**Who it is for**
- A small toy brand that sells construction kits through museum shops and gift chains. The chains reopen the price every year.
- The builder is eight or older, often an adult, who pushes the finished toy about and then leaves it on a desk.

**What it is**
- A kit that builds an unpowered toy loader: four wheels, a jointed arm and a fork, all posed by hand.
- It should look and feel like machinery, not like a snap-together toy.

**Goals**
- Carries 20 g on the fork anywhere in its reach without tipping.
- Picks a load up from the table and raises it to 140 mm.
- Swings all round with the arm raised.
- Every joint stays where it is set, also after years on a shelf.
- Rolls freely on a smooth table.
- A 10 N sideways finger push leaves no fork tip bent.

**Limits**
- At most 180 x 95 x 80 mm in its display pose, with the fork lowered in front.
- Under 320 g.
- Toy safety to EN 71 for age eight and up, with a small-parts warning.
- Built with simple hand tools and no glue, and rebuilt at least five times.

**Fits the range**
- Pieces join those of our other kits through pairs of M3 points 10.5 mm apart.
- Leave spare M3 points for the range's accessories.

**Volume and cost**
- 20,000 boxes a year.
- Everything in the box for €9 or less. Tooling is only affordable where pieces can serve other kits too.

**Who makes it**
- A maker of small plastic and metal parts.
- Its tools can have two side slides at most.
- No more than one minute of bench work per box.

The designer's answer:

**What keeps it on its wheels**

I start with tipping, because it decides what the chassis is made of. Say the fork reaches about 90 mm ahead of the front axle with the arm level. Then 20 g there pulls with 1,800 g mm. A moulded tub of 40 g, with its centre 28 mm behind that axle, resists with 1,120 g mm and goes over before I count the arm. The chassis has to be heavy, and at €9 a box it has to be heavy cheaply.

Milled or cast frames would do it, but they need tools or machine time that only this kit would pay for. Wire-rope clips are cheap stock hardware, come with M5 threads and look like machinery. Ten U-bolts at 7.2 g and eight saddles at 6.1 g give 121 g. With posts, sleeves and nuts the chassis comes to about 200 g.

I check this with the arm level. The chassis gives 200 x 28 = 5,600 g mm. The forearm (16 g, 49 mm ahead of the axle) and the fork (17 g, 81 mm ahead) take 2,160. A load in the middle of the tines is 89 mm ahead, so it tips at about 39 g, nearly twice the rating. The worst pose is the turntable turned half round with the boom laid over the top to the front. Everything on the arm then hangs 13 mm further forward, the load 102 mm ahead, and it tips at (5,600 - 2,790) / 102 = 28 g.

**One steel section and one hole pitch**

The clips are made for 6.5 mm rope, so whatever lies where the rope would lie is 6.5 round. I give this round a flat 4.2 mm from its axis. The flat thickens one wall enough for two tapped M3 holes, 10.5 apart as the range asks, and it stops the piece turning in a moulding. Deck sleeves, posts, axle barrels, hinge barrels and fork tubes all share that section, in lengths of 20, 16 and 15 mm. They are cold-formed from C10C steel and tapped in a jig. Turning each from bar would waste steel and time on 22 pieces a box, and one section lets the other kits share the tooling.

At each corner a U-bolt clamps an axle barrel. A plain nut draws up one leg and a post, tapped M5 in its foot, draws up the other. A second clip lies on its side around the post and points its legs inward into the deck. There they enter 20 mm sleeves by about 6.6 mm, and M3 screws jam them. Three PP connectors cover the sleeves. The two outer ones carry nothing, sit loosely and offer spare M3 lugs. The centre one carries the arm, so crush ribs grip its two sleeves. Two hoops, which are further U-bolts, stand over the rear axle and add weight there.

The wheels are PP, 32 mm across, on fixed M3 studs 76 long. A thin nut sets 0.3 mm of end play and a dome nut is jammed against it, which also covers the stud's end. The inner hub reaches 7.7 mm from the wheel's middle and keeps the rim about 1 mm clear of the clip saddle.

**Joints that hold for years**

Gears or a winch would hold the arm, but not for this price. Detents would allow only fixed poses. That leaves friction, and the danger is creep. A plain nut on a plastic ear clamps well on the first day. But 125 N stretches a 20 mm length of M3 stud by only 125 x 20 / (5 x 205,000) = 0.0024 mm, so a few hundredths of creep in the 1.8 mm ear would free the joint. I put a disc spring outside each ear. It is pressed in by 0.12 mm at 125 N, so 0.02 mm of creep costs about a sixth of the force.

A steel barrel lies between the two ears. Its end faces alone give 2 x 0.2 x 125 N x 2.6 mm = 130 N mm, and the washers outside add to that. What each joint must hold in its worst pose, with the load in the middle of the tines (at the tips it adds 2 N mm):

- Shoulder, arm level: (20 x 117 + 17 x 109 + 16 x 77 + 17 x 27) g mm = 58 N mm.
- Elbow: 27 N mm of weight and load, plus 41 N mm from the two tension springs when it is folded about 60 degrees.
- Fork: under 5 N mm.

The springs run beside the arm like a loader's rams. They are there for looks and give no lift, so I wind them soft, at 0.036 N/mm. They pass the elbow stud's ends by about 0.35 mm.

**An arm made of screws**

A moulded boom would need a tool for each length. Instead each link is two long M3 set screws, 40 mm for the boom and 42 mm for the forearm. They are driven through a barrel in the eared connector, form their own thread in its 2.6 mm sockets, and go on into the next hinge barrel, where they pinch the stud so that it turns with the link. The hinge centres come out 50 and 53.85 mm apart.

The eared connector is two PP halves pushed over a barrel. They differ only in their lugs, one of which is notched. PP suits all the mouldings: it is cheap and stretches rather than cracks as a screw forms its thread.

At the fork, three steel tubes stand in line, one between the ears and one outside each. A screw in each outer tube draws it toward the middle one. Two brackets of 1 mm C45, with two tines each, lap onto the flats of the middle tube and one outer tube each, and so lock the three together. A 10 N sideways push at a tip bends the bracket's back with 10 x 18.1 / (5.2 x 1² / 6) = 209 MPa. Soft steel could stay bent at that, so the brackets must be hardened, which the parts list doesn't say yet.

**The turntable**

I would like to lay a fifth road wheel flat under the mast, but its web holes sit on a 9.3 mm radius in sixths, so neighbours are 9.3 apart and miss the 10.5 pitch. Its web is also only 1.4 mm thick. The turntable therefore gets its own tool, with a 2.4 mm web, two cups for the mast's sockets and a 9.2 mm hub. An M4 screw and a disc spring press the hub between washers with 210 N. I estimate that it tips at about 700 N mm, far above what slips the shoulder, so a toy picked up by its boom gives way at the shoulder first. A steady screw in the deck also touches the turntable's rim from below.

**Building it**

Pressing two sleeves into the centre connector takes more than a child's fingers, so the works does that. The builder then makes four corners, slides them in pairs onto the axles, pushes their legs into the deck and tightens the screws. Wheels, hoops, turntable, boom, forearm, fork and springs follow. There are no cables. Every joint stays reachable, and a slack hinge is reset at its nuts. At the fork, the tine screws are loosened first, as they lock the clamp screws.

Of 158 pieces, 120 are bought. The other 38 come from six moulds, one family of cold-formed steel and one progressive die. No mould has more than two slides.

**Check against the brief**

- 20 g without tipping: met, about 28 g in the worst pose, or 25 g with the load right at the tine tips.
- From the table: met. With the boom on its lower stop, 15 degrees of elbow bring the fork's axis to about 5 mm, and the tines tilt down to the table.
- Raised to 140 mm: met, the fork's axis reaches 66 + 50 + 53.85 = 170 mm with the tines level.
- Swings all round: met once the boom is raised 60 degrees from its stop.
- Holds its pose: met when new at a friction of 0.2, 130 N mm against the elbow's 70 with the load at the tips. At 0.1, or after 0.06 mm of creep, the end faces give only 65 N mm, so years on a shelf aren't shown. The tension springs must be wound softer, and greasy joints and years of creep are to be tested.
- Rolls freely: to be tested.
- Fork tips: met by calculation once hardened, 209 MPa, or about 250 inside the bend, against a yield of at least 490 for quenched and tempered C45.
- Size: met, about 158 x 83 x 70 mm against 180 x 95 x 80.
- Mass: met. I set out with an estimate of 250 g, and the pieces add up to about 273 g, under the 320.
- EN 71: to be tested, above all the 1 mm tines and the springs. The small-parts warning still has to go on the box.
- Hand tools, no glue: met, apart from the two sleeves pressed at the works and, until tried, the six connector halves. Their crush ribs must bite less if a child can't push them on.
- Five rebuilds: to be tested. Formed threads and crush ribs in PP wear each time.
- M3 pairs at 10.5 and spare points: met, with eight lug holes left free.
- One minute of bench work: to be tested on the press.
- €9 a box: not costed. Bought hardware, the shared steel section and hand-built joints serve it, but pieces and tools need quotes at 20,000 boxes a year.
- Tools shared with other kits: open for the turntable, centre connector and tine brackets. The brand has to say which kits would use them.

Some weak spots remain. The boom cannot drop more than 34 degrees below level, because its rods meet the turntable's rim. Each hoop is held by one leg, and the other only stands in its post. A wheel tilted to the end of its play comes within a few tenths of a saddle, so the tolerances there have to be added up, and the hub lengthened if the two can touch.

design.py (build123d, millimetres) builds the pieces and their assembly, and ends with product, the parts list, where each made piece names the folder of its shop programs. Its other words: bodies: what moves as one, the first standing still; joins: how the copies of a body hold; joints: a tree, each at 0 in the pose drawn; after: joints that move first; holds_by: the pair that keeps a setting, or hand, or load; rolls: how it runs on the floor; springs: their two ends; order: each copy with the way it comes from, and how far; show: about six seconds of the product at work; along: threaded on before the wire is fixed; yearly: how many are made in a year; spec: the ratings, loads, sizes and flows of such a product; drives: what moves each axis; tools: tool points with their payload. Part 1 of 2:

FILE: design.py
"""OFFBITS an unpowered toy loader built of rope clips, terminal sleeves, studs and moulded connectors."""
import math

from build123d import *


# Standard hardware
M3, M3_PITCH, M3_CLEAR = 3, 0.5, 3.2
M4, M4_CLEAR = 4, 4.2
M5, M5_PITCH = 5, 0.8
M3_AF, M3_NUT, M3_THIN_NUT, M3_LOCK_NUT, M3_DOME_NUT, M3_DOME_THREAD = 5.5, 2.4, 1.5, 4, 6, 3.6
M4_AF, M4_NUT, M4_THIN_NUT, M4_LOCK_NUT = 7, 3.2, 2, 5
M5_AF, M5_NUT = 8, 4.7
NUT_CROWN = 0.945  # of the width across flats
WASHER_D, WASHER_T = 7, 0.5
PIVOT_WASHER_BORE, PIVOT_WASHER_D, PIVOT_WASHER_T = 4.3, 9, 0.8
POST_WASHER_BORE, POST_WASHER_D, POST_WASHER_T = 5.3, 10, 1
PAN_D, PAN_H = 5.6, 2.4
BUTTON_D, BUTTON_H, BUTTON_RIM, BUTTON_KEY = 7.6, 2.2, 0.33, 2.5
TIP = 0.35  # chamfer on the end of a screw

# Disc springs keep each clamp on plastic loaded as it creeps and wears; nuts are turned until they are all but flat
DISC_D, DISC_T, DISC_FREE, DISC_H = 6, 0.3, 0.45, 0.33  # 125 N as fitted
PIVOT_DISC_D, PIVOT_DISC_T, PIVOT_DISC_FREE, PIVOT_DISC_H = 8, 0.4, 0.6, 0.45  # 210 N as fitted

# Mouldings
DRAFT, EDGE_R = 0.6, 0.4
SHUT_OFF = 3  # the lean of a step in the parting line

# Sleeves, posts and barrels are cold-formed steel of one section: a round with a flat that has two tapped holes
HOLE_PITCH = 10.5  # of every tapped pair and every pair of sockets in the kit
BARREL_D, FLAT_AT, FLAT_W, FLAT_R = 6.5, 4.2, 4.4, 0.5
SLEEVE_L, SLEEVE_BORE = 20, 5.1
POST_L, POST_THREAD = 16, 6  # its foot is tapped M5, so that it is a U-bolt's second nut
BARREL_L, BARREL_BORE = 15, 3.1  # takes an M3 stud
MOUTH_DEPTH = 6  # a clamp screw sits on the floor of each fork sleeve's mouth
LEAD_IN, THREAD_MOUTH = 0.3, 3.2

# Wire-rope clip for 6.5 rope, leg spacing as DIN 741
LEG_PITCH, U_WIRE, U_LENGTH, U_THREAD = 13, 4.5, 27.5, 14
U_LEG = U_LENGTH - (LEG_PITCH + U_WIRE) / 2
SADDLE_ROWS = [(0, 22.6, 10.6, 5), (5, 21, 10.3, 4.5), (10.3, 12.6, 9.6, 2.5)]  # height, length, width, corner radius
SADDLE_W, SADDLE_H = SADDLE_ROWS[0][2], SADDLE_ROWS[-1][0]
SADDLE_SEAT, SADDLE_ARCH_AT, SADDLE_ARCH_W = 2.7, 4.9, 5.5
SADDLE_HOLE, SADDLE_HOLE_END, SADDLE_HOLE_DEPTH, SADDLE_DRAFT = 5.6, 5.4, 7.3, 3
CLIP_BASE = BARREL_D / 2 + SADDLE_SEAT  # from the clamped sleeve's axis to the nuts
# A U-bolt's bow bears on both corners of the flat, which sets its centre this far off the sleeve's axis
BOW_SHIFT = FLAT_AT - FLAT_R - math.sqrt(((LEG_PITCH - U_WIRE) / 2 - FLAT_R) ** 2 - (FLAT_W / 2 - FLAT_R) ** 2)

# Wheel
WHEEL_D, WHEEL_W, RIM_BORE, WEB_T = 32, 6.4, 28.6, 1.4
TREADS, GROOVE_DEPTH, GROOVE_W, GROOVE_FLOOR = 20, 0.5, 2.3, 1.5
HUB_D, HUB_LONG, HUB_SHORT, HUB_BORE = 5.2, 7.7, 2.4, 3.25
WEB_HOLES, WEB_HOLE_AF, WEB_HOLE_R, WEB_HOLE_TURN = 6, 2.6, 9.3, -7
WHEEL_PLAY = 0.15  # at each end of the hub: a thin nut sets it, and the dome nut is jammed on that
AXLE_SLEEVE_D, AXLE_SLEEVE_BORE, AXLE_SLEEVE_L = 4, 2.95, 12
# The turntable has the wheel's rim; its web is stouter, as the wheel's would yield under the mast
TABLE_WEB, TABLE_HUB_D, TABLE_HUB_OVER, TABLE_HUB_UNDER = 2.4, 9.2, 2.2, 2.1
TABLE_UNDER = TABLE_WEB - WEB_T / 2
CUP_D, CUP_BORE, CUP_TIE = 7.4, 5.65, 3  # the mast's sockets stand in two cups, which ribs tie to the hub

# Eared connector: two halves over a barrel, alike but for a notch across one lug
POCKET_PLAY = 0.12
RIB_R, RIB_BITE, RIB_FROM, RIB_TURNS = 0.5, 0.04, 1, (21, 159, 225, 315)  # crush ribs hold each half on its barrel, and the centre connector on its sleeves
EAR_T, EAR_R, EAR_REACH = 1.8, 3.3, 8.5
HALF_W = BARREL_L / 2 + EAR_T
WASHER_SEAT_D = 7.2  # a washer lies flush in each ear
BACK_AT, BACK_HALF = 5.4, 3.2
RIDGE_AT, RIDGE_HALF, RIDGE_R = 1.2, 4.4, 3
CHIN_AT, CHIN_HALF, NOSE_AT, NOSE_HALF, NOSE_R = -2.8, 3.9, -4.3, 2.9, 1.4
SOCKET_D, SOCKET_END, SOCKET_DRAFT = 5.4, 10.5, 1.5
GRIP_BORE = 2.6  # an M3 rod or screw forms its own thread in it and has no play
LUG_W, LUG_FROM, LUG_TO, LUG_TOP, LUG_R = 5.6, -1.8, 4.3, 8.7, 1.9
LUG_HOLE_AT, NOTCH_DEPTH, NOTCH_R = 6.5, 0.6, 2.5

# Chassis connectors
BLOCK_SECTION = [(4.7, 0), (4.5, 2.5), (2.9, 5.4), (-2.9, 5.4), (-4.5, 2.5), (-4.7, 0), (-4.5, -2.1), (-2.1, -4.6), (2.1, -4.6), (4.5, -2.1)]
TOWER_D, TOWER_BORE, TOWER_TOP, TOWER_R = 5.8, 4.05, 10.5, 0.3
TEE_TIP, TEE_W, TEE_BAR, TEE_NECK, TEE_H = 8.8, 9, 3.2, 5, 5.6
TEE_HOLLOW, TEE_HOLLOW_R = 0.4, 6  # the bar's face is hollow between its ends
DECK_T, BOSS_D = 1.8, 5.8  # the web that joins both inner blocks
PAD_W, PAD_OVER, PAD_UNDER, NUT_POCKET_AF = 11.4, 3.6, 2.1, 7.1  # carries the pivot, and keys its nut

# Tine bracket
TINE_T, TINE_BEND_R, TINE_SPAN, TINE_ROOT_HALF = 1, 1.5, 16.6, 2.6
TINE_BOSS = [(4.5, TINE_ROOT_HALF, 1.5), (2.7, 4.4, 2.5)]  # a quarter of the swelling round the screw: x, y, corner radius
# One tine's outline from its root outward: length from the bracket's back, height, corner radius
TINE_OUTLINE = [(3, -TINE_ROOT_HALF, 0), (18.6, -1.9, 1.2), (18.6, 0.1, 0.5), (17.2, 0.3, 0.5), (17.2, 1.4, 0.5),
                (18.3, 1.7, 0.5), (17.6, 3, 0.8), (15.4, 3, 1.5), (14.2, 1.7, 1), (3, TINE_ROOT_HALF, 0)]
TINE_L = TINE_OUTLINE[1][0]

# Terminal, tower and fork screws (DIN 920, slotted, small head)
TERMINAL_L, TERMINAL_HEAD_D, TERMINAL_HEAD_H, TERMINAL_HEAD_R, TERMINAL_SLOT, TERMINAL_SLOT_DEPTH = 5, 4, 2.2, 0.6, 0.6, 1

# Spring
SPRING_D, SPRING_WIRE = 4.5, 0.4
SPRING_COILS, SPRING_FREE = 90, 62  # wound open, so without a built-in pull: 0.036 N/mm
LOOP_L, LOOP_BEND, LOOP_GAP = 6.2, 1.2, 0.6  # long loops leave room for a socket wrench between stud and coils
EYE_ROOM = 0.8  # each loop swivels between its two nuts

# Layout
WHEELBASE, CLIP_X, HOOP_TOP = 56.5, 16, 62
AXLE_Z, MID_Y = WHEEL_D / 2, WHEELBASE / 2
POST_Y, POST_Z = MID_Y - LEG_PITCH / 2, AXLE_Z + CLIP_BASE + POST_WASHER_T
DECK_Z = POST_Z + SADDLE_W / 2  # each yellow saddle lies on its post's washer, which levels the four corners
BLOCK_L = 2 * (POST_Y - CLIP_BASE - M5_NUT)
INNER_X, OUTER_X = CLIP_X - LEG_PITCH / 2, CLIP_X + LEG_PITCH / 2
WHEEL_X = CLIP_X + BARREL_L / 2 + WHEEL_PLAY + HUB_LONG
WHEEL_NUT_X = WHEEL_X + HUB_SHORT + WHEEL_PLAY
PIVOT_AT, STEADY_AT = -6.5, 7.6  # the steady screw's tip props the turntable's rim when a hand lifts the boom
SHOULDER_Z, BOOM_L = 66, 50
BOOM_SLOPE, FOREARM_SLOPE, FORK_RISE = 34, 22.3, 10
TABLE_Z = SHOULDER_Z - EAR_REACH - SOCKET_END - WEB_T / 2
AXLE_L, BOOM_ROD_L, FOREARM_ROD_L, SPRING_STUD_L, ELBOW_STUD_L = 76, 40, 42, 33, 23
CROSS_GAP = 0.35  # between the forearm rods' ends and the cross stud, for the start of their threads
FOREARM_L = M3 + FOREARM_ROD_L + CROSS_GAP + EAR_REACH
PIVOT_L, STEADY_L, MAST_SCREW_L, FORK_SCREW_L, TOWER_SCREW_L = 35, 18, 12, 16, 6
SHORT_SET_L, TINE_SET_L = 3, 6
BOSS_H = DECK_Z + STEADY_L - TABLE_Z + WHEEL_W / 2
CLAMP_X = HALF_W + DISC_H  # where a hinge's nut bears on its disc spring

# Frames of the links: origin on the link's own hinge, +Y back along the link
SHOULDER = Pos(0, MID_Y, SHOULDER_Z)
BOOM = SHOULDER * Rot(BOOM_SLOPE, 0, 0)
FOREARM = BOOM * Pos(0, -BOOM_L, 0) * Rot(FOREARM_SLOPE - BOOM_SLOPE, 0, 0)
FOOT = FOREARM * Pos(0, -FOREARM_L, 0)
FORK = FOOT * Rot(-FOREARM_SLOPE - FORK_RISE, 0, 0)
CROSS = FOOT * Pos(0, EAR_REACH, 0)
TOP_EYE_X = CLAMP_X + M3_LOCK_NUT + EYE_ROOM / 2
LOW_EYE_X = HALF_W + WASHER_T + M3_LOCK_NUT + EYE_ROOM / 2
EYE_SPAN = ((SHOULDER * Pos(TOP_EYE_X, 0, 0)).position - (CROSS * Pos(LOW_EYE_X, 0, 0)).position).length
EYE_BEARS = (M3 + SPRING_WIRE) / 2
SPRING_L = EYE_SPAN + 2 * EYE_BEARS

UP = (Align.CENTER, Align.CENTER, Align.MIN)
DOWN = (Align.CENTER, Align.CENTER, Align.MAX)


def lean(depth, degrees=DRAFT):
    """How far a drafted face moves in over that depth."""
    return depth * math.tan(math.radians(degrees))


def barrel_section(grow=0.0):
    """The section of every sleeve and barrel, with its flat toward +Y."""
    r, corner, x, y = BARREL_D / 2 + grow, FLAT_R + grow, FLAT_W / 2 - FLAT_R, FLAT_AT - FLAT_R
    rise = math.atan2(y, x) - math.acos((r - corner) / math.hypot(x, y))
    low = (r * math.cos(rise), r * math.sin(rise))
    high = (x + corner * math.cos(rise), y + corner * math.sin(rise))
    with BuildSketch() as section:
        with BuildLine():
            ThreePointArc(low, (0, -r), (-low[0], low[1]))
            for side in (1, -1):
                Line((side * low[0], low[1]), (side * high[0], high[1]))
                RadiusArc((side * high[0], high[1]), (side * x, y + corner), -side * corner)
            Line((x, y + corner), (-x, y + corner))
        make_face()
    return section.sketch


def barrel_blank(length):
    """Axis X, flat toward +Y."""
    section = Plane.ZY * barrel_section()
    with BuildPart() as blank:
        extrude(section, amount=length / 2, both=True)
    return blank.part


def cross_holes(depth):
    with BuildPart() as holes:
        with Locations(Plane.ZX.offset(FLAT_AT)):
            with GridLocations(0, HOLE_PITCH, 1, 2):
                Cylinder(M3 / 2, depth, align=DOWN)
                Cone(M3 / 2, THREAD_MOUTH / 2, (THREAD_MOUTH - M3) / 2, align=DOWN)
    return holes.part


def both_ends(length):
    """The end faces of a barrel, with +Z pointing out."""
    return Plane.YZ.offset(length / 2), Plane.ZY.offset(length / 2)


def bored_barrel(length, bore, cross_depth=FLAT_AT):
    blank, holes = barrel_blank(length), cross_holes(cross_depth)
    with BuildPart() as barrel:
        add(blank)
        Cylinder(bore / 2, length, rotation=(0, 90, 0), mode=Mode.SUBTRACT)
        with Locations(*both_ends(length)):
            Cone(bore / 2, bore / 2 + LEAD_IN, LEAD_IN, align=DOWN, mode=Mode.SUBTRACT)
        add(holes, mode=Mode.SUBTRACT)
    return barrel.part


def make_sleeve():
    return bored_barrel(SLEEVE_L, SLEEVE_BORE)


def make_post():
    """Tapped M5 at its -X end, and plain beyond that for a second leg."""
    blank, holes = barrel_blank(POST_L), cross_holes(FLAT_AT)
    with BuildPart() as post:
        add(blank)
        Cylinder(M5 / 2, POST_L, rotation=(0, 90, 0), mode=Mode.SUBTRACT)
        with Locations(both_ends(POST_L)[0]):
            Cylinder(SLEEVE_BORE / 2, POST_L - POST_THREAD, align=DOWN, mode=Mode.SUBTRACT)
            Cone(SLEEVE_BORE / 2, SLEEVE_BORE / 2 + LEAD_IN, LEAD_IN, align=DOWN, mode=Mode.SUBTRACT)
        add(holes, mode=Mode.SUBTRACT)
    return post.part


def make_hinge_barrel():
    return bored_barrel(BARREL_L, BARREL_BORE)


def make_barrel():
    """Carries an axle, or lies in an eared connector. Its cross holes are tapped right through, so that rods are driven in from behind"""
    return bored_barrel(BARREL_L, BARREL_BORE, FLAT_AT + BARREL_D / 2)


def make_fork_sleeve():
    """A barrel with a wide mouth at its +X end, which hides the head of its clamp screw."""
    barrel = make_hinge_barrel()
    with BuildPart() as sleeve:
        add(barrel)
        with Locations(both_ends(BARREL_L)[0]):
            Cylinder(SLEEVE_BORE / 2, MOUTH_DEPTH, align=DOWN, mode=Mode.SUBTRACT)
            Cone(SLEEVE_BORE / 2, SLEEVE_BORE / 2 + LEAD_IN, LEAD_IN, align=DOWN, mode=Mode.SUBTRACT)
    return sleeve.part


def make_fork_barrel():
    """Tapped from end to end for both clamp screws. Both tine brackets lap onto its flat, which keys it to the sleeves."""
    blank = barrel_blank(BARREL_L)
    with BuildPart() as barrel:
        add(blank)
        Cylinder(M3 / 2, BARREL_L, rotation=(0, 90, 0), mode=Mode.SUBTRACT)
        with Locations(*both_ends(BARREL_L)):
            Cone(M3 / 2, THREAD_MOUTH / 2, (THREAD_MOUTH - M3) / 2, align=DOWN, mode=Mode.SUBTRACT)
    return barrel.part


def make_u_bolt():
    """Origin at the centre of the bow, legs toward +Z."""
    r = LEG_PITCH / 2
    with BuildPart() as bolt:
        with BuildLine(Plane.XZ):
            Line((r, U_LEG - U_THREAD), (r, 0))
            ThreePointArc((r, 0), (0, -r), (-r, 0))
            Line((-r, 0), (-r, U_LEG - U_THREAD))
        with BuildSketch(Plane.XY.offset(U_LEG - U_THREAD)):
            with Locations((r, 0)):
                Circle(U_WIRE / 2)
        sweep()
        with Locations((r, 0, U_LEG), (-r, 0, U_LEG)):
            Cylinder(M5 / 2, U_THREAD, align=DOWN)
        chamfer(bolt.edges().group_by(Axis.Z)[-1], TIP)
    return bolt.part


def trough(width, bottom):
    """A round-bottomed, drafted groove that opens toward the saddle's horns."""
    r, a = width / 2, math.radians(SADDLE_DRAFT)
    x, z = r * math.cos(a), bottom + r - r * math.sin(a)
    top = x + lean(SADDLE_H + 1 - z, SADDLE_DRAFT)
    with BuildSketch() as groove:
        with BuildLine():
            ThreePointArc((-x, z), (0, bottom), (x, z))
            Polyline((x, z), (top, SADDLE_H + 1), (-top, SADDLE_H + 1), (-x, z))
        make_face()
    return groove.sketch


def make_saddle():
    """The nuts bear on z = 0, the horns point to +Z, and the sleeve lies along Y."""
    seat, arch = Plane.XZ * trough(BARREL_D + 0.1, SADDLE_SEAT), Plane.YZ * trough(SADDLE_ARCH_W, SADDLE_ARCH_AT)
    with BuildPart() as saddle:
        for z, length, width, corner in SADDLE_ROWS:
            with BuildSketch(Plane.XY.offset(z)):
                RectangleRounded(length, width, corner)
        loft(ruled=True)
        extrude(seat, amount=LEG_PITCH, both=True, mode=Mode.SUBTRACT)
        extrude(arch, amount=LEG_PITCH, both=True, mode=Mode.SUBTRACT)
        with GridLocations(LEG_PITCH, 0, 2, 1):
            Cone(SADDLE_HOLE / 2, SADDLE_HOLE_END / 2, SADDLE_HOLE_DEPTH, align=UP, mode=Mode.SUBTRACT)
    return saddle.part


def disc(web_under, hub_d, hub_over, hub_under, bore):
    """A treaded rim about Z with its middle on z = 0, a web and a hub."""
    hubs = (Plane.XY, hub_over), (Plane.YX, hub_under)
    with BuildPart() as body:
        with BuildSketch():
            Circle(WHEEL_D / 2)
            with PolarLocations(WHEEL_D / 2, TREADS, start_angle=180 / TREADS):
                Polygon((-GROOVE_DEPTH, -GROOVE_FLOOR / 2), (0, -GROOVE_W / 2), (0, GROOVE_W / 2), (-GROOVE_DEPTH, GROOVE_FLOOR / 2),
                        align=None, mode=Mode.SUBTRACT)
        extrude(amount=WHEEL_W / 2, taper=DRAFT)
        mirror(about=Plane.XY)
        with BuildSketch(Plane.XZ) as dishes:
            for side, web in ((1, WEB_T / 2), (-1, -web_under)):
                rim = side * WHEEL_W / 2
                Polygon(*[(0, web), (RIM_BORE / 2 - lean(WHEEL_W / 2, 2), web), (RIM_BORE / 2, rim), (0, rim)][::side], align=None)
            fillet([v for v in dishes.vertices() if v.X > 1 and abs(v.Y) < WHEEL_W / 2 - 1], EDGE_R)
        revolve(axis=Axis.Z, mode=Mode.SUBTRACT)
        for plane, height in hubs:
            with Locations(plane):
                Cone(hub_d / 2 + lean(height, 1), hub_d / 2, height, align=UP)
        fillet([e for e in body.edges().filter_by(GeomType.CIRCLE) if hub_d / 2 + 0.001 < e.radius < hub_d], EDGE_R)
        for plane, height in hubs:
            with Locations(plane):
                Cone(bore / 2, bore / 2 + lean(height), height, align=UP, mode=Mode.SUBTRACT)
        chamfer([e for e in body.edges().filter_by(GeomType.CIRCLE) if e.radius < bore / 2 + LEAD_IN and abs(e.arc_center.Z) > WEB_T], LEAD_IN)
    return body.part


def make_wheel():
    """The long hub toward +Z."""
    blank = disc(WEB_T / 2, HUB_D, HUB_LONG, HUB_SHORT, HUB_BORE)
    with BuildPart() as wheel:
        add(blank)
        with BuildSketch():
            with PolarLocations(WEB_HOLE_R, WEB_HOLES, start_angle=WEB_HOLE_TURN):
                RegularPolygon(WEB_HOLE_AF / 2, 6, major_radius=False)
        extrude(amount=WEB_T, both=True, mode=Mode.SUBTRACT)
    return wheel.part


def make_turntable():
    """The mast stands on its +Y side, where two of the six holes are round and match the sockets."""
    blank, pitch = disc(TABLE_UNDER, TABLE_HUB_D, TABLE_HUB_OVER, TABLE_HUB_UNDER, M4_CLEAR), 360 / WEB_HOLES
    cups, height = [Vector(side * HOLE_PITCH / 2, -PIVOT_AT) for side in (-1, 1)], (WHEEL_W - WEB_T) / 2
    with BuildPart() as table:
        add(blank)
        with BuildSketch(Plane.XY.offset(WEB_T / 2)):
            for cup in cups:
                with Locations(Rot(0, 0, math.degrees(math.atan2(cup.Y, cup.X))) * Pos(TABLE_HUB_D / 2, 0)):
                    Rectangle(CUP_TIE / 2, CUP_TIE)
        extrude(amount=TABLE_HUB_OVER - WEB_T / 2 - LEAD_IN, taper=1)
        with Locations(*[cup + (0, 0, WEB_T / 2) for cup in cups]):
            Cone(CUP_D / 2 + lean(height, 1), CUP_D / 2, height, align=UP)
            Cone(CUP_BORE / 2, CUP_BORE / 2 + lean(height, SOCKET_DRAFT), height, align=UP, mode=Mode.SUBTRACT)
        with BuildSketch():
            with PolarLocations(WEB_HOLE_R, WEB_HOLES - 2, start_angle=180, angular_range=360 - 2 * pitch):
                RegularPolygon(WEB_HOLE_AF / 2, 6, major_radius=False)
            with Locations(*cups):
                Circle(HUB_BORE / 2)
        extrude(amount=TABLE_WEB, both=True, mode=Mode.SUBTRACT)
    return table.part


def crush_ribs(floor, depth):
    """Four straight ribs that rise from a pocket's floor, grip along their whole length and end in a lead-in."""
    with BuildPart() as ribs:
        for turn in RIB_TURNS:
            with Locations(floor * Rot(0, 0, turn) * Pos(BARREL_D / 2 - RIB_BITE + RIB_R, 0)):
                Cylinder(RIB_R, depth - 2 * RIB_FROM, align=UP)
                with Locations((0, 0, depth - 2 * RIB_FROM)):
                    Cone(RIB_R, RIB_R / 4, RIB_FROM, align=UP)
    return ribs.part


def half_pocket():
    """The drafted room for half a barrel, open toward -X with a lead-in, less the crush ribs."""
    depth = BARREL_L / 2 + POCKET_PLAY
    rows = [(0, lean(depth) + LEAD_IN / 2), (LEAD_IN, lean(depth)), (depth, 0)]
    sections = [Plane.ZY.offset(-x) * barrel_section(POCKET_PLAY + grow) for x, grow in rows]
    ribs = crush_ribs(Plane.ZY.offset(-depth), depth)
    with BuildPart() as pocket:
        loft(sections, ruled=True)
        add(ribs, mode=Mode.SUBTRACT)
    return pocket.part


def half_bores():
    """Socket and lug hole, both drawn toward +Y."""
    length = SOCKET_END - FLAT_AT + 0.5
    with BuildPart() as bores:
        with Locations(Plane.ZX.offset(SOCKET_END) * Pos(0, HOLE_PITCH / 2)):
            Cone(GRIP_BORE / 2 - lean(length), GRIP_BORE / 2, length, align=DOWN)
            Cone(GRIP_BORE / 2 - 0.1, M3 / 2, LEAD_IN, align=DOWN)
        with Locations(Plane.ZX.offset(LUG_FROM) * Pos(LUG_HOLE_AT, 0)):
            Cone(GRIP_BORE / 2, GRIP_BORE / 2 + lean(LUG_TO - LUG_FROM), LUG_TO - LUG_FROM, align=UP)
    return bores.part


def rod_way():
    """The hole in the nose through which a rod is driven, drawn toward -Y"""
    with BuildPart() as way:
        with Locations(Plane.XZ.offset(-CHIN_AT - 0.5) * Pos(HOLE_PITCH / 2, 0)):
            Cone(M3_CLEAR / 2, M3_CLEAR / 2 + lean(EAR_REACH), EAR_REACH, align=UP)
    return way.part


def half_shell(lug_top):
    """Seam on x = 0, ear toward -Y, socket toward +Y, lug toward +Z. Its twin is turned half round Y."""
    pocket, rooms, inner = half_pocket(), [half_bores(), rod_way()], HALF_W - EAR_T
    cheek = (RIDGE_HALF - CHIN_HALF) / (RIDGE_AT - CHIN_AT)
    with BuildPart() as half:
        # Back of the shell, which narrows toward the ear for draft; the mould parts along its slanted chin
        for x in (0, inner):
            with BuildSketch(Plane.YZ.offset(x)) as section:
                slant = lean(inner - x, SHUT_OFF)
                back = [(BACK_AT, BACK_HALF - lean(x)), (RIDGE_AT, RIDGE_HALF - lean(x)), (CHIN_AT + slant, CHIN_HALF + cheek * slant - lean(x))]
                Polygon(*back, *[(y, -z) for y, z in back[::-1]], align=None)
                fillet(section.vertices().group_by(Axis.X)[1], RIDGE_R)
        loft(ruled=True)
        # Nose, which narrows toward the seam
        for x in (0, inner):
            with BuildSketch(Plane.YZ.offset(x)) as section:
                less = lean(inner - x)
                nose = [(CHIN_AT + lean(inner - x, SHUT_OFF), back[-1][1] - less), (NOSE_AT + less, NOSE_HALF - less)]
                Polygon(*nose, *[(y, -z) for y, z in nose[::-1]], align=None)
                fillet(section.vertices().group_by(Axis.X)[0], NOSE_R)
        loft(ruled=True)
        # Side plate with the ear, whose tip is eased on the inside to lead the barrel in
        with BuildSketch(Plane.YZ.offset(inner)) as plate:
            with BuildLine():
                edge = [*back, (-EAR_REACH, EAR_R)][::-1]
                Polyline(*edge, *[(y, -z) for y, z in edge[::-1]])
                ThreePointArc(edge[0], (-EAR_REACH - EAR_R, 0), (-EAR_REACH, -EAR_R))
            make_face()
            fillet(plate.vertices().group_by(Axis.X)[-2], RIDGE_R)
        extrude(amount=EAR_T)
        fillet(half.edges().group_by(Axis.X)[-1], EDGE_R)
        with BuildSketch():
            tip = -EAR_REACH - EAR_R
            Polygon((inner, tip), (inner + LEAD_IN, tip), (inner, tip + 2 * LEAD_IN), align=None)
        extrude(amount=EAR_R, both=True, mode=Mode.SUBTRACT)
        with Locations(Plane.ZX.offset(BACK_AT) * Pos(0, HOLE_PITCH / 2)):
            Cone(SOCKET_D / 2 + lean(SOCKET_END - BACK_AT, SOCKET_DRAFT), SOCKET_D / 2, SOCKET_END - BACK_AT, align=UP)
        # The lug grows from this half and overhangs its twin
        with BuildSketch(Plane.ZX.offset(LUG_FROM)) as lug:
            w, over = LUG_W / 2, RIDGE_HALF + POCKET_PLAY
            crown = lug_top - lean(w, 3)
            Polygon((BACK_HALF, w), (BACK_HALF, 0), (over, 0), (over + lean(w, 1), -w), (crown, -w), (lug_top, 0), (crown, w), align=None)
            fillet([v for v in lug.vertices() if v.X > LUG_HOLE_AT and abs(v.Y) > 1], LUG_R)
            fillet([v for v in lug.vertices() if v.X < LUG_HOLE_AT - 1 and v.Y < -1], 1)
        extrude(amount=LUG_TO - LUG_FROM)
        add(pocket, mode=Mode.SUBTRACT)
        add(rooms, mode=Mode.SUBTRACT)
        with BuildSketch(Plane.YZ.offset(HALF_W)):
            Circle(SLEEVE_BORE / 2)
            with Locations((-EAR_REACH, 0)):
                Circle(M3_CLEAR / 2)
        extrude(amount=-EAR_T, mode=Mode.SUBTRACT)
        with Locations(Plane.YZ.offset(HALF_W) * Pos(-EAR_REACH, 0)):
            Cylinder(WASHER_SEAT_D / 2, WASHER_T, align=DOWN, mode=Mode.SUBTRACT)
            with Locations((0, 0, -WASHER_T)):
                Cone(M3_CLEAR / 2, M3_CLEAR / 2 + LEAD_IN, LEAD_IN, align=DOWN, mode=Mode.SUBTRACT)
    return half.part


def make_connector_half():
    return half_shell(LUG_TOP)


def make_notched_half():
    shell = half_shell(LUG_TOP + NOTCH_DEPTH)
    with BuildPart() as half:
        add(shell)
        with Locations(*[Pos(0, (LUG_FROM + LUG_TO) / 2, LUG_TOP + NOTCH_R) * Rot(0, turn, 0) for turn in (90, -90)]):
            Cone(NOTCH_R, NOTCH_R + lean(LUG_W / 2, 3), LUG_W / 2, align=UP, mode=Mode.SUBTRACT)
    return half.part


def block_rooms(ribbed=False):
    """Along Y: the pocket that a sleeve slides into from +Y, and the front leg's way through the shoulder that stops it.
    Between ribs the sleeve is pressed home, and the shoulder sets its holes under the towers."""
    end, floor = BLOCK_L / 2, -SLEEVE_L / 2 - (0 if ribbed else POCKET_PLAY)
    wide = POCKET_PLAY + lean(end - floor)
    rooms = []
    for rows in ([(floor, POCKET_PLAY), (end - LEAD_IN, wide), (end, wide + LEAD_IN / 2)], [(floor, -LEAD_IN), (-end, POCKET_PLAY)]):
        sections = [Plane.XZ.offset(-y) * barrel_section(grow) for y, grow in rows]
        with BuildPart() as room:
            loft(sections, ruled=True)
        rooms.append(room.part)
    if ribbed:
        ribs = crush_ribs(Plane.XZ.offset(-floor) * Rot(0, 180, 0), SLEEVE_L)
        with BuildPart() as pocket:
            add(rooms[0])
            add(ribs, mode=Mode.SUBTRACT)
        rooms[0] = pocket.part
    return rooms


def block(ribbed=False):
    """A shell for one sleeve along Y, with a tower over each of its tapped holes."""
    rooms = block_rooms(ribbed)
    with BuildPart() as shell:
        with BuildSketch(Plane.XZ) as section:
            Polygon(*BLOCK_SECTION, align=None)
            fillet([v for v in section.vertices() if abs(v.Y) > 1], 1.2)
        extrude(amount=BLOCK_L / 2, both=True)
        fillet(shell.edges().group_by(Axis.Y)[0] + shell.edges().group_by(Axis.Y)[-1], EDGE_R)
        with Locations(*[(0, y, FLAT_AT - 1) for y in (-HOLE_PITCH / 2, HOLE_PITCH / 2)]):
            height = TOWER_TOP - FLAT_AT + 1
            Cone(TOWER_D / 2 + lean(height, 1), TOWER_D / 2, height, align=UP)
            fillet(shell.edges().group_by(Axis.Z)[-1], TOWER_R)
            Cone(TOWER_BORE / 2, TOWER_BORE / 2 + lean(height), height, align=UP, mode=Mode.SUBTRACT)
        add(rooms, mode=Mode.SUBTRACT)
    return shell.part


def make_side_connector():
    """Its T-shaped lug points to -X."""
    shell = block()
    root = BLOCK_SECTION[0][0] - 0.7
    with BuildPart() as tee:
        with BuildSketch():
            with Locations((-(root + TEE_TIP - TEE_BAR / 2) / 2, 0)):
                Rectangle(TEE_TIP - TEE_BAR / 2 - root, TEE_NECK)
            with Locations((TEE_BAR / 2 - TEE_TIP, 0)):
                SlotOverall(TEE_W, TEE_BAR, rotation=90)
        extrude(amount=TEE_H / 2, taper=2)
        fillet([e for e in tee.edges().group_by(Axis.Z)[-1] if e.center().X < -root - 0.5], 0.9)
        with Locations((TEE_HOLLOW - TEE_TIP - TEE_HOLLOW_R, 0)):
            Cone(TEE_HOLLOW_R, TEE_HOLLOW_R + lean(TEE_H / 2, 2), TEE_H / 2, align=UP, mode=Mode.SUBTRACT)
        with Locations((TEE_HOLLOW - LUG_HOLE_AT, 0)):
            Cone(GRIP_BORE / 2, GRIP_BORE / 2 + lean(TEE_H / 2), TEE_H / 2, align=UP, mode=Mode.SUBTRACT)
        mirror(about=Plane.XY)
    with BuildPart() as connector:
        add(shell)
        add(tee.part)
    return connector.part


def make_centre_connector():
    """Two shells on a web, with a pad for the pivot screw and a boss for the steady screw. It carries the turret, so it grips its sleeves."""
    shell, front, back = block(ribbed=True), -BLOCK_L / 2, BLOCK_L / 2 + 2 * PIVOT_AT
    with BuildPart() as web:
        Box(2 * (INNER_X - BLOCK_SECTION[0][0] + 0.5), BLOCK_L, DECK_T / 2, align=UP)
        with Locations((0, STEADY_AT)):
            Cone(BOSS_D / 2 + lean(BOSS_H, 1), BOSS_D / 2, BOSS_H, align=UP)
            Cone(M3_CLEAR / 2, M3_CLEAR / 2 + lean(BOSS_H), BOSS_H, align=UP, mode=Mode.SUBTRACT)
        mirror(about=Plane.XY)
        with BuildSketch(Plane.YZ):
            Polygon((front, -PAD_UNDER), (back, -PAD_UNDER), (back + lean(PAD_OVER, 2), 0), (back, PAD_OVER), (front, PAD_OVER), align=None)
        extrude(amount=PAD_W / 2, both=True)
        with BuildSketch(Plane.XY.offset(PAD_OVER - M4_THIN_NUT)):
            with Locations((0, PIVOT_AT)):
                RegularPolygon(NUT_POCKET_AF / 2, 6, major_radius=False)
        extrude(amount=M4_THIN_NUT, mode=Mode.SUBTRACT)
        with Locations((0, PIVOT_AT)):
            Cylinder(M4_CLEAR / 2, 2 * PAD_OVER, mode=Mode.SUBTRACT)
    with BuildPart() as connector:
        with GridLocations(2 * INNER_X, 0, 2, 1):
            add(shell)
        add(web.part)
    return connector.part


def rounded_outline(corners):
    """A face through corners (x, y, radius)."""
    with BuildSketch() as outline:
        Polygon(*[corner[:2] for corner in corners], align=None)
        for x, y, r in corners:
            if r:
                fillet(outline.vertices().sort_by_distance((x, y, 0))[0], r)
    return outline.sketch


def make_tine_bracket():
    """Back on z = 0, two tines toward +Z."""
    outer = TINE_T + TINE_BEND_R
    quarter = [(TINE_SPAN / 2 - outer, TINE_ROOT_HALF, 0), *TINE_BOSS]
    upper = quarter + [(-x, y, r) for x, y, r in quarter[::-1]]
    root = rounded_outline(upper + [(-x, -y, r) for x, y, r in upper])
    blade = Plane.ZY.offset(-TINE_SPAN / 2) * rounded_outline([(outer, -TINE_ROOT_HALF, 0), *TINE_OUTLINE, (outer, TINE_ROOT_HALF, 0)])
    with BuildPart() as bracket:
        with BuildSketch(Plane.XZ):
            with Locations((TINE_SPAN / 2 - outer, outer)):
                Circle(outer)
                Circle(TINE_BEND_R, mode=Mode.SUBTRACT)
                Rectangle(outer, outer, align=(Align.MIN, Align.MAX), mode=Mode.INTERSECT)
        extrude(amount=TINE_ROOT_HALF, both=True)
        extrude(blade, amount=TINE_T, dir=(-1, 0, 0))
        mirror(about=Plane.YZ)
        extrude(root, amount=TINE_T, dir=(0, 0, 1))
        Cylinder(M3_CLEAR / 2, TINE_T, align=UP, mode=Mode.SUBTRACT)
    return bracket.part


def make_slotted_screw(length):
    """Small slotted cheese head on z = 0."""
    with BuildPart() as screw:
        Cylinder(TERMINAL_HEAD_D / 2, TERMINAL_HEAD_H, align=UP)
        fillet(screw.edges().sort_by(Axis.Z)[-1], TERMINAL_HEAD_R)
        Cylinder(M3 / 2, length, align=DOWN)
        chamfer(screw.edges().sort_by(Axis.Z)[0], TIP)
        with Locations((0, 0, TERMINAL_HEAD_H)):
            Box(2 * TERMINAL_HEAD_D, TERMINAL_SLOT, TERMINAL_SLOT_DEPTH, align=DOWN, mode=Mode.SUBTRACT)
    return screw.part


def make_spring():
    """Tension spring as fitted, along Z, with a long loop in the XZ plane at each end."""
    r, body = (SPRING_D - SPRING_WIRE) / 2, SPRING_L - 2 * LOOP_L
    coils = Rot(0, 0, 45) * Helix(body / (SPRING_COILS - 0.25), body, r, center=(0, 0, LOOP_L))
    with BuildPart() as spring:
        with BuildLine():
            add(coils)
            for end, way in ((0, 1), (1, -1)):
                tip, middle, root, free = (end * SPRING_L + way * z for z in (0, r, LOOP_L - LOOP_BEND, LOOP_L - LOOP_GAP))
                Spline((r, 0, root), coils @ end, tangents=((0, 0, way), (coils % end) * way))
                Line((r, 0, root), (r, 0, middle))
                ThreePointArc((r, 0, middle), (0, 0, tip), (-r, 0, middle))
                Line((-r, 0, middle), (-r, 0, free))
        with BuildSketch(Plane.XY.offset(LOOP_L - LOOP_GAP)):
            with Locations((-r, 0)):
                Circle(SPRING_WIRE / 2)
        sweep()
    return spring.part


def make_disc_spring(bore, d, thickness, height):
    """As fitted, with its rim on z = 0."""
    with BuildPart() as spring:
        with BuildSketch(Plane.XZ):
            Polygon((bore / 2, height - thickness), (d / 2, 0), (d / 2, thickness), (bore / 2, height), align=None)
        revolve(axis=Axis.Z)
    return spring.part


def make_nut(d, flats, height):
    corner, edge = flats / math.sqrt(3), flats * (1 / math.sqrt(3) - 0.5) * 0.8
    with BuildPart() as nut:
        with BuildSketch():
            RegularPolygon(corner, 6)
        extrude(amount=height)
        with BuildSketch(Plane.XZ):
            Polygon((d / 2, 0), (flats / 2 - 0.01, 0), (corner + 0.01, edge), (corner + 0.01, height - edge), (flats / 2 - 0.01, height), (d / 2, height), align=None)
        revolve(axis=Axis.Z, mode=Mode.INTERSECT)
    return nut.part


def make_dome_nut():
    hexagon = make_nut(M3, M3_AF, M3_NUT)
    with BuildPart() as nut:
        with BuildSketch(Plane.XZ):
            with BuildLine():
                r = NUT_CROWN * M3_AF / 2
                Polyline((0, M3_DOME_NUT), (0, M3_DOME_THREAD), (M3 / 2, M3_DOME_THREAD), (M3 / 2, M3_NUT), (r, M3_NUT), (r, M3_DOME_NUT - r))
                RadiusArc((r, M3_DOME_NUT - r), (0, M3_DOME_NUT), -r)
            make_face()
        revolve(axis=Axis.Z)
        add(hexagon)
    return nut.part


def make_lock_nut(d, flats, hexagon_h, height):
    hexagon, r = make_nut(d, flats, hexagon_h), NUT_CROWN * flats / 2
    with BuildPart() as nut:
        with Locations((0, 0, hexagon_h)):
            Cone(r, 0.85 * r, height - hexagon_h, align=UP)
        Cylinder(d / 2, height, align=UP, mode=Mode.SUBTRACT)
        add(hexagon)
    return nut.part


def make_ring(bore, d, height):
    """A washer or a length of sleeving."""
    with BuildPart() as ring:
        Cylinder(d / 2, height, align=UP)
        Cylinder(bore / 2, height, align=UP, mode=Mode.SUBTRACT)
    return ring.part


def make_stud(length):
    with BuildPart() as stud:
        Cylinder(M3 / 2, length, align=DOWN)
        chamfer(stud.edges().filter_by(GeomType.CIRCLE), TIP)
    return stud.part


def make_set_screw(length):
    with BuildPart() as screw:
        Cylinder(M3 / 2, length, align=DOWN)
        chamfer(screw.edges().sort_by(Axis.Z)[0], TIP)
        with BuildSketch():
            RegularPolygon(0.75, 6, major_radius=False)
        extrude(amount=-min(0.4 * length, 2), mode=Mode.SUBTRACT)
    return screw.part


def make_pan_screw(length):
    with BuildPart() as screw:
        Cylinder(PAN_D / 2, PAN_H, align=UP)
        fillet(screw.edges().sort_by(Axis.Z)[-1], 1.3)
        Cylinder(M3 / 2, length, align=DOWN)
        chamfer(screw.edges().sort_by(Axis.Z)[0], TIP)
        with BuildSketch(Plane.XY.offset(PAN_H)):
            Rectangle(2.8, 0.7)
            Rectangle(0.7, 2.8)
        extrude(amount=-1.4, mode=Mode.SUBTRACT)
    return screw.part


def make_pivot_screw():
    """Button head on z = 0."""
    with BuildPart() as screw:
        with BuildSketch(Plane.XZ):
            with BuildLine():
                r, crown = BUTTON_D / 2, (0.6 * BUTTON_KEY, BUTTON_H)
                Polyline(crown, (0, BUTTON_H), (0, -PIVOT_L), (M4 / 2 - TIP, -PIVOT_L), (M4 / 2, TIP - PIVOT_L), (M4 / 2, 0), (r, 0), (r, BUTTON_RIM))
                RadiusArc((r, BUTTON_RIM), crown, -BUTTON_D * 2 / 3)
            make_face()
        revolve(axis=Axis.Z)
        with BuildSketch(Plane.XY.offset(BUTTON_H)):
            RegularPolygon(BUTTON_KEY / 2, 6, major_radius=False)
        extrude(amount=-1.4, mode=Mode.SUBTRACT)
    return screw.part


def at(origin, z, x):
    return Location(Plane(origin=origin, x_dir=x, z_dir=z))


def outward(side, distance, turn=0):
    """On a hinge's axis, with +Z pointing away from the middle; flats face along Z of the link."""
    return at((side * distance, 0, 0), (side, 0, 0), (0, 1, 0)) * Rot(0, 0, turn)


def in_flat(along, out):
    """In a tapped hole of a sleeve or barrel, with +Z pointing out of the flat."""
    return at((along * HOLE_PITCH / 2, out, 0), (0, 1, 0), (1, 0, 0))


def eyes(side):
    return (SHOULDER * Pos(side * TOP_EYE_X, 0, 0)).position, (CROSS * Pos(side * LOW_EYE_X, 0, 0)).position


def spring_place(side):
    top, low = eyes(side)
    way = (low - top).normalized()
    return at(top - way * EYE_BEARS, way, way.cross(Vector(1, 0, 0)))

SIDES = (-1, 1)
# Corners: front left, front right, rear left, rear right; in each, -Y points away from the middle
CORNERS = [Pos(side * CLIP_X, MID_Y, 0) * Rot(0, 0, turn) for turn in (0, 180) for side in SIDES]
# A clip's frame: Y along the clamped sleeve, +Z along the legs
CARRIERS = [c * at((0, -MID_Y, AXLE_Z), (0, 0, 1), (0, 1, 0)) for c in CORNERS]
DECK_CLIPS = [c * at((0, -POST_Y, DECK_Z), (0, 1, 0), (1, 0, 0)) for c in CORNERS]
AXLE_BARRELS = [at((side * CLIP_X, y, AXLE_Z), (0, side * -1, 0), (-side, 0, 0)) for y in (0, WHEELBASE) for side in SIDES]
POSTS = [c * at((0, -POST_Y, POST_Z + POST_L / 2), (1, 0, 0), (0, 0, 1)) for c in CORNERS]
# The two tail posts stand foot up: each is screwed onto a hoop's rear leg
TAILS = [place * Pos(M5_NUT - POST_WASHER_T, LEG_PITCH, 0) * Rot(0, 180, 0) for place in POSTS[2:]]
DECK = Pos(0, MID_Y, DECK_Z)
DECK_SLEEVES = [DECK * at((x, 0, 0), (1, 0, 0), (0, 1, 0)) for x in (-OUTER_X, -INNER_X, INNER_X, OUTER_X)]
CONNECTORS = [f * Pos(0, EAR_REACH, 0) for f in (SHOULDER * Rot(-90, 0, 0), BOOM * Pos(0, -BOOM_L, 0), FOOT)]
PIVOT, STEADY = DECK * Pos(0, PIVOT_AT, 0), DECK * Pos(0, STEADY_AT, 0)
TABLE = Pos(0, MID_Y + PIVOT_AT, TABLE_Z)
FLIP = Rot(180, 0, 0)
# The three faces that the pivot's washers lie on, and the two under the mast, each with +Z pointing out
HUB_TOP, HUB_FOOT, PAD_FOOT = TABLE * Pos(0, 0, TABLE_HUB_OVER), TABLE * Pos(0, 0, -TABLE_HUB_UNDER) * FLIP, PIVOT * Pos(0, 0, -PAD_UNDER) * FLIP
MAST_FEET = [TABLE * Pos(side * HOLE_PITCH / 2, -PIVOT_AT, -TABLE_UNDER) * FLIP for side in SIDES]
HINGES = [BOOM, FOREARM, FORK]
FORK_SLEEVE_X = CLAMP_X + BARREL_L / 2
TINE_X = FORK_SLEEVE_X - HOLE_PITCH / 2
TINES = [FORK * at((side * TINE_X, 0, 0), (0, -1, 0), (1, 0, 0)) for side in SIDES]
AXLES = [Pos(0, y, AXLE_Z) for y in (0, WHEELBASE)]

if __name__ == "__main__":
    sleeve, post, barrel, hinge_barrel = make_sleeve(), make_post(), make_barrel(), make_hinge_barrel()
    u_bolt, saddle, wheel, half, notched_half = make_u_bolt(), make_saddle(), make_wheel(), make_connector_half(), make_notched_half()
    side_connector, centre_connector, turntable = make_side_connector(), make_centre_connector(), make_turntable()
    fork_barrel, fork_sleeve, tine_bracket, spring = make_fork_barrel(), make_fork_sleeve(), make_tine_bracket(), make_spring()
    terminal_screw, tower_screw, fork_screw = (make_slotted_screw(n) for n in (TERMINAL_L, TOWER_SCREW_L, FORK_SCREW_L))
    mast_screw, dome_nut = make_pan_screw(MAST_SCREW_L), make_dome_nut()
    clip_nut, nut, thin_nut = make_nut(M5, M5_AF, M5_NUT), make_nut(M3, M3_AF, M3_NUT), make_nut(M3, M3_AF, M3_THIN_NUT)
    lock_nut, pivot_lock_nut = make_lock_nut(M3, M3_AF, M3_NUT, M3_LOCK_NUT), make_lock_nut(M4, M4_AF, M4_NUT, M4_LOCK_NUT)
    pivot_nut, washer = make_nut(M4, M4_AF, M4_THIN_NUT), make_ring(M3_CLEAR, WASHER_D, WASHER_T)
    pivot_washer, post_washer = make_ring(PIVOT_WASHER_BORE, PIVOT_WASHER_D, PIVOT_WASHER_T), make_ring(POST_WASHER_BORE, POST_WASHER_D, POST_WASHER_T)
    disc_spring, pivot_spring = make_disc_spring(M3_CLEAR, DISC_D, DISC_T, DISC_H), make_disc_spring(M4_CLEAR, PIVOT_DISC_D, PIVOT_DISC_T, PIVOT_DISC_H)
    short_set, tine_set, boom_rod, forearm_rod = (make_set_screw(n) for n in (SHORT_SET_L, TINE_SET_L, BOOM_ROD_L, FOREARM_ROD_L))
    axle, spring_stud = make_stud(AXLE_L), make_stud(SPRING_STUD_L)
    assembly = Compound(children=[
        DECK * centre_connector,  # Centre connector-1
        *[DECK * Pos(side * OUTER_X, 0, 0) * Rot(0, 0, 90 + 90 * side) * side_connector for side in SIDES],  # Side connector
        *[place * sleeve for place in DECK_SLEEVES],  # Sleeve
        *[place * in_flat(end, M5 / 2 + TOWER_SCREW_L) * Rot(0, 0, 45) * tower_screw for place in DECK_SLEEVES for end in SIDES],  # Tower screw
        *[clip * Pos(0, 0, -BOW_SHIFT) * u_bolt for clip in DECK_CLIPS],  # Bright U-bolt
        *[clip * Pos(0, 0, CLIP_BASE) * FLIP * saddle for clip in DECK_CLIPS],  # Yellow saddle
        *[clip * Pos(leg * LEG_PITCH / 2, 0, CLIP_BASE) * Rot(0, 0, 30) * clip_nut for clip in DECK_CLIPS for leg in SIDES],  # Clip nut
        *[clip * Pos(0, 0, -BOW_SHIFT) * u_bolt for clip in CARRIERS],  # Black U-bolt
        *[clip * Pos(0, 0, CLIP_BASE) * FLIP * saddle for clip in CARRIERS],  # Black saddle
        *[clip * Pos(-LEG_PITCH / 2, 0, CLIP_BASE) * Rot(0, 0, 5) * clip_nut for clip in CARRIERS],  # Clip nut
        *[clip * Pos(LEG_PITCH / 2, 0, CLIP_BASE) * post_washer for clip in CARRIERS],  # Post washer
        *[place * post for place in POSTS + TAILS],  # Post
        *[place * in_flat(end, M5 / 2 + TERMINAL_L) * terminal_screw for place in TAILS for end in SIDES],  # Terminal screw
        *[at((side * CLIP_X, WHEELBASE, HOOP_TOP - U_LENGTH + U_LEG), (0, 0, -1), (0, 1, 0)) * u_bolt for side in SIDES],  # Black U-bolt
        *[place * barrel for place in AXLE_BARRELS + CONNECTORS],  # Bright barrel
        *[place * in_flat(1, M3 / 2 + SHORT_SET_L) * short_set for place in AXLE_BARRELS],  # Set screw
        AXLES[0] * outward(1, AXLE_L / 2) * axle,  # Front axle-1
        AXLES[0] * outward(1, -AXLE_SLEEVE_L / 2) * make_ring(AXLE_SLEEVE_BORE, AXLE_SLEEVE_D, AXLE_SLEEVE_L),  # Axle sleeve-1
        AXLES[1] * outward(1, AXLE_L / 2) * axle,  # Rear axle-1
        *[place * outward(side, WHEEL_X) * FLIP * wheel for place in AXLES for side in SIDES],  # Wheel
        *[place * outward(side, WHEEL_NUT_X, 20) * thin_nut for place in AXLES for side in SIDES],  # Wheel nut
        *[place * outward(side, WHEEL_NUT_X + M3_THIN_NUT, 20) * dome_nut for place in AXLES for side in SIDES],  # Dome nut
        STEADY * Pos(0, 0, -BOSS_H) * FLIP * make_pan_screw(STEADY_L),  # Steady screw-1
        STEADY * Pos(0, 0, BOSS_H) * Rot(0, 0, 30) * nut,  # Nut-1
        HUB_TOP * Pos(0, 0, PIVOT_WASHER_T + PIVOT_DISC_H) * make_pivot_screw(),  # Pivot screw-1
        *[face * pivot_washer for face in (HUB_TOP, HUB_FOOT, PAD_FOOT)],  # Pivot washer
        *[face * Pos(0, 0, PIVOT_WASHER_T) * pivot_spring for face in (HUB_TOP, PAD_FOOT)],  # Pivot spring
        HUB_FOOT * Pos(0, 0, PIVOT_WASHER_T) * pivot_lock_nut,  # Pivot lock nut-1
        PAD_FOOT * Pos(0, 0, PIVOT_WASHER_T + PIVOT_DISC_H) * pivot_lock_nut,  # Pivot lock nut-2
        *[PIVOT * Pos(0, 0, z) * pivot_nut for z in (PAD_OVER, PAD_OVER - M4_THIN_NUT)],  # Pivot nut
        TABLE * turntable,  # Turntable-1
        *[place * half for place in CONNECTORS],  # Connector half
        *[place * Rot(0, 180, 0) * notched_half for place in CONNECTORS],  # Notched half
        *[hinge * outward(side, HALF_W - WASHER_T) * washer for hinge in HINGES for side in SIDES],  # Washer
        *[hinge * outward(side, HALF_W) * disc_spring for hinge in HINGES for side in SIDES],  # Disc spring
        *[face * washer for face in MAST_FEET],  # Washer
        *[face * Pos(0, 0, WASHER_T) * disc_spring for face in MAST_FEET],  # Disc spring
        *[face * Pos(0, 0, WASHER_T + DISC_H) * mast_screw for face in MAST_FEET],  # Mast screw
        *[place * FLIP * hinge_barrel for place in (BOOM, FOREARM)],  # Hinge barrel
        *[BOOM * FLIP * in_flat(side, M3 / 2 + BOOM_ROD_L) * boom_rod for side in SIDES],  # Boom rod
        *[BOOM * FLIP * in_flat(side, M3 / 2 + BOOM_ROD_L + SHORT_SET_L) * short_set for side in SIDES],  # Set screw
        *[FOREARM * FLIP * in_flat(side, M3 / 2 + FOREARM_ROD_L) * forearm_rod for side in SIDES],  # Forearm rod
        *[place * outward(1, SPRING_STUD_L / 2) * spring_stud for place in (BOOM, CROSS)],  # Spring stud
        *[BOOM * outward(side, CLAMP_X) * lock_nut for side in SIDES],  # Lock nut
        *[BOOM * outward(side, TOP_EYE_X + EYE_ROOM / 2) * thin_nut for side in SIDES],  # Black nut
        FOREARM * outward(1, ELBOW_STUD_L / 2) * make_stud(ELBOW_STUD_L),  # Elbow stud-1
        *[FOREARM * outward(side, CLAMP_X) * thin_nut for side in SIDES],  # Elbow nut
        *[CROSS * outward(side, HALF_W) * washer for side in SIDES],  # Washer
        *[CROSS * outward(side, HALF_W + WASHER_T) * lock_nut for side in SIDES],  # Lock nut
        *[CROSS * outward(side, LOW_EYE_X + EYE_ROOM / 2) * thin_nut for side in SIDES],  # Black nut
        *[spring_place(side) * spring for side in SIDES],  # Spring
        FORK * FLIP * fork_barrel,  # Fork barrel-1
        *[FORK * Pos(side * FORK_SLEEVE_X, 0, 0) * FLIP * Rot(0, 90 - 90 * side, 0) * fork_sleeve for side in SIDES],  # Fork sleeve
        *[FORK * outward(side, CLAMP_X + BARREL_L - MOUTH_DEPTH) * fork_screw for side in SIDES],  # Fork screw
        *[place * Pos(0, 0, FLAT_AT) * tine_bracket for place in TINES],  # Tine bracket
        *[place * Pos(0, 0, FLAT_AT + TINE_T) * thin_nut for place in TINES],  # Thin nut
        *[place * Pos(0, 0, M3 / 2 + TINE_SET_L) * tine_set for place in TINES],  # Tine screw
    ])


def copies(name, *numbers):
    return [f"{name}-{n}" for n in numbers]


def point(place):
    return [round(v, 3) for v in (place.position if isinstance(place, Location) else place)]


def put(names, way, travel):
    return {"put": names if isinstance(names, list) else [names], "from": [round(v, 5) for v in way], "travel": travel}


def tapped(d, pitch, start, end, male=False):
    return {"male": male, "d": d, "pitch": pitch, "from": list(start), "to": list(end)}


LEFT, RIGHT, FRONT, REAR, ABOVE, BELOW = (-1, 0, 0), (1, 0, 0), (0, -1, 0), (0, 1, 0), (0, 0, 1), (0, 0, -1)


def corner_steps(n):
    """Corner n: the axle carrier, and the deck clip, which slides down its post onto the washer."""
    inward = REAR if n < 3 else FRONT
    return {"group": f"corner {n}", "steps": [
        {"put": [f"Black U-bolt-{n}"]},
        *[put(f"{name}-{n}", ABOVE, 25) for name in ("Bright barrel", "Black saddle", "Post washer", "Post")],
        put(f"Clip nut-{8 + n}", ABOVE, 15),
        put(f"Bright U-bolt-{n}", ABOVE, 15),
        put(f"Yellow saddle-{n}", inward, 25),
        put(copies("Clip nut", 2 * n - 1, 2 * n), inward, 15)]}


def truck_steps(group, axle, left, right):
    """The axle lines up its two corners. Their deck clips stay finger-tight until the legs are in the deck, and are then nipped with the kit's wrench."""
    return [corner_steps(left), corner_steps(right),
            {"group": group, "steps": [*axle, put(f"@corner {left}", LEFT, 35), put(f"@corner {right}", RIGHT, 35)]}]


def hoop_steps(n):
    return [{"group": f"hoop {n - 4}", "steps": [{"put": [f"Black U-bolt-{n}"]}, put(f"Post-{n}", BELOW, 12)]}, put(f"@hoop {n - 4}", ABOVE, 12)]


def connector_steps(n):
    """Connector n: both halves are pushed onto their barrel."""
    return [{"put": [f"Bright barrel-{4 + n}"]}, put(f"Connector half-{n}", RIGHT, 15), put(f"Notched half-{n}", LEFT, 15)]


def link_steps(n, group, rod, frame):
    """Connector and hinge barrel are held a link apart, and each rod is driven through the connector's nose and on into the barrel.
    Each half rides on its own rod, so the ears' holes take up the quarter pitch by which the two threads may differ."""
    ahead = -Plane(frame).y_dir
    return {"group": group, "steps": [*connector_steps(n + 1), put(f"Hinge barrel-{n}", -ahead, 6), put(copies(rod, 1, 2), ahead, 55)]}


def both_sides(name, left, travel=12):
    """Two copies, the left one first."""
    return [put(f"{name}-{left}", LEFT, travel), put(f"{name}-{left + 1}", RIGHT, travel)]


def threaded(name, length, grams, finish, forming=(0, 0)):
    """An M3 screw or stud. Along the stretch named forming, it makes its own thread in a connector's socket."""
    stretches = (*forming, -M3_PITCH), (0, forming[0], M3_PITCH), (forming[1], length, M3_PITCH)
    threads = [tapped(M3, pitch, (0, 0, -start), (0, 0, -end), True) for start, end, pitch in stretches if end > start]
    return {"bought": name, "material": "steel", "finish": finish, "grams": grams, "threads": threads}


def link_rod(length, link, grams, finish):
    """Its ends lie in tapped steel, and all that lies between the two flats has been driven through the socket."""
    end = length - FLAT_AT + M3 / 2
    return threaded(f"socket set screw M3 x {length}, flat point, as DIN 913", length, grams, finish, (end - (link - EAR_REACH - 2 * FLAT_AT), end))


def slotted_screw(length, grams):
    return threaded(f"DIN 920 slotted screw with small head M3 x {length}", length, grams, BRIGHT)


def locking_stud(length, grams):
    """The patches lock the plain nuts on its ends"""
    return threaded(f"stud M3 x {length} with a nylon locking patch (DIN 267-28) at each end", length, grams, BRIGHT)


def clip_part(name, material, finish, grams, **more):
    return {"bought": f"{name} of a 6.5 mm wire-rope clip, M5, legs {LEG_PITCH} apart", "material": material, "finish": finish, "grams": grams, **more}


def bought_disc(bore, d, thickness, free, grams):
    return {"bought": f"disc spring {d} x {bore} x {thickness}, free height {free}", "material": "stainless spring steel 301", "finish": "stainless steel", "grams": grams}


AHEAD = -Plane(FORK).y_dir
YELLOW, BRIGHT, BLACK, STEEL = "#f0b400", "zinc steel", "blackened steel", "cold-heading steel C10C"
CROSS_THREADS = [tapped(M3, M3_PITCH, (side * HOLE_PITCH / 2, FLAT_AT, 0), (side * HOLE_PITCH / 2, M3 / 2, 0)) for side in SIDES]
THROUGH_THREADS = [tapped(M3, M3_PITCH, (side * HOLE_PITCH / 2, FLAT_AT, 0), (side * HOLE_PITCH / 2, -BARREL_D / 2, 0)) for side in SIDES]
LEG_THREADS = [tapped(M5, M5_PITCH, (side * LEG_PITCH / 2, 0, U_LEG), (side * LEG_PITCH / 2, 0, U_LEG - U_THREAD), True) for side in SIDES]
WHEEL_JOINTS = ["front left wheel", "front right wheel", "rear left wheel", "rear right wheel"]

product = {
    "name": "OFFBITS toy loader",
    "yearly": 20000,
    "pieces": {
        "Wheel": {"folder": "wheel", "material": "PP", "finish": "black plastic"},
        "Turntable": {"folder": "turntable", "material": "PP", "finish": "black plastic"},
        "Connector half": {"folder": "connector_half", "material": "PP", "finish": f"{YELLOW} plastic"},
        "Notched half": {"folder": "notched_half", "material": "PP", "finish": f"{YELLOW} plastic"},
        "Side connector": {"folder": "side_connector", "material": "PP", "finish": f"{YELLOW} plastic"},
        "Centre connector": {"folder": "centre_connector", "material": "PP", "finish": f"{YELLOW} plastic"},
        "Sleeve": {"folder": "sleeve", "material": STEEL, "finish": BRIGHT, "threads": CROSS_THREADS},
        "Post": {"folder": "post", "material": STEEL, "finish": f"{YELLOW} paint",
                 "threads": [*CROSS_THREADS, tapped(M5, M5_PITCH, (-POST_L / 2, 0, 0), (POST_THREAD - POST_L / 2, 0, 0))]},
        "Hinge barrel": {"folder": "hinge_barrel", "material": STEEL, "finish": "black zinc", "threads": CROSS_THREADS},
        "Bright barrel": {"folder": "barrel", "material": STEEL, "finish": BRIGHT, "threads": THROUGH_THREADS},
        "Fork sleeve": {"folder": "fork_sleeve", "material": STEEL, "finish": BRIGHT, "threads": CROSS_THREADS},
        "Fork barrel": {"folder": "fork_barrel", "material": STEEL, "finish": BRIGHT,
                        "threads": [tapped(M3, M3_PITCH, (-BARREL_L / 2, 0, 0), (BARREL_L / 2, 0, 0))]},
        "Tine bracket": {"folder": "tine_bracket", "material": "steel C45", "finish": BRIGHT},
        "Black U-bolt": clip_part("black U-bolt", "steel", "black zinc", 7.2, threads=LEG_THREADS),
        "Bright U-bolt": clip_part("bright U-bolt", "steel", BRIGHT, 7.2, threads=LEG_THREADS),
        "Black saddle": clip_part("black saddle", "zinc", "black paint", 6.1),
        "Yellow saddle": clip_part("yellow saddle", "zinc", f"{YELLOW} paint", 6.1),
        "Spring": {"bought": f"extension spring {SPRING_WIRE} x {SPRING_D}, {SPRING_COILS} open coils, long loops, free length {SPRING_FREE}",
                   "material": "stainless spring steel 301", "finish": "stainless steel", "grams": 1.2},
        "Disc spring": bought_disc(M3_CLEAR, DISC_D, DISC_T, DISC_FREE, 0.05),
        "Pivot spring": bought_disc(M4_CLEAR, PIVOT_DISC_D, PIVOT_DISC_T, PIVOT_DISC_FREE, 0.11),
        "Front axle": {"bought": f"ROD M3x{AXLE_L}", "finish": BRIGHT},
        "Rear axle": {"bought": f"ROD M3x{AXLE_L}", "finish": BRIGHT},
        "Axle sleeve": {"bought": f"silicone sleeving 3 x 0.5, {AXLE_SLEEVE_L} long", "material": "silicone", "finish": "black rubber", "grams": 0.1},
        "Boom rod": link_rod(BOOM_ROD_L, BOOM_L, 1.8, BLACK),
        "Forearm rod": link_rod(FOREARM_ROD_L, FOREARM_L, 1.9, BRIGHT),
        "Spring stud": locking_stud(SPRING_STUD_L, 1.5),
        "Elbow stud": locking_stud(ELBOW_STUD_L, 1),
        "Terminal screw": slotted_screw(TERMINAL_L, 0.4),
        "Tower screw": slotted_screw(TOWER_SCREW_L, 0.45),
        "Fork screw": slotted_screw(FORK_SCREW_L, 0.9),
        "Pivot screw": {"bought": f"ISO7380 M4x{PIVOT_L}", "finish": BRIGHT},
        "Mast screw": threaded(f"pan head screw M3 x {MAST_SCREW_L} to ISO 7045", MAST_SCREW_L, 0.9, BRIGHT,
                               (0, DISC_H + WASHER_T + TABLE_WEB + SOCKET_END - FLAT_AT)),
        "Steady screw": {"bought": f"ISO7045 M3x{STEADY_L}", "finish": BRIGHT},
        "Set screw": {"bought": f"ISO4026 M3x{SHORT_SET_L}", "finish": BRIGHT},
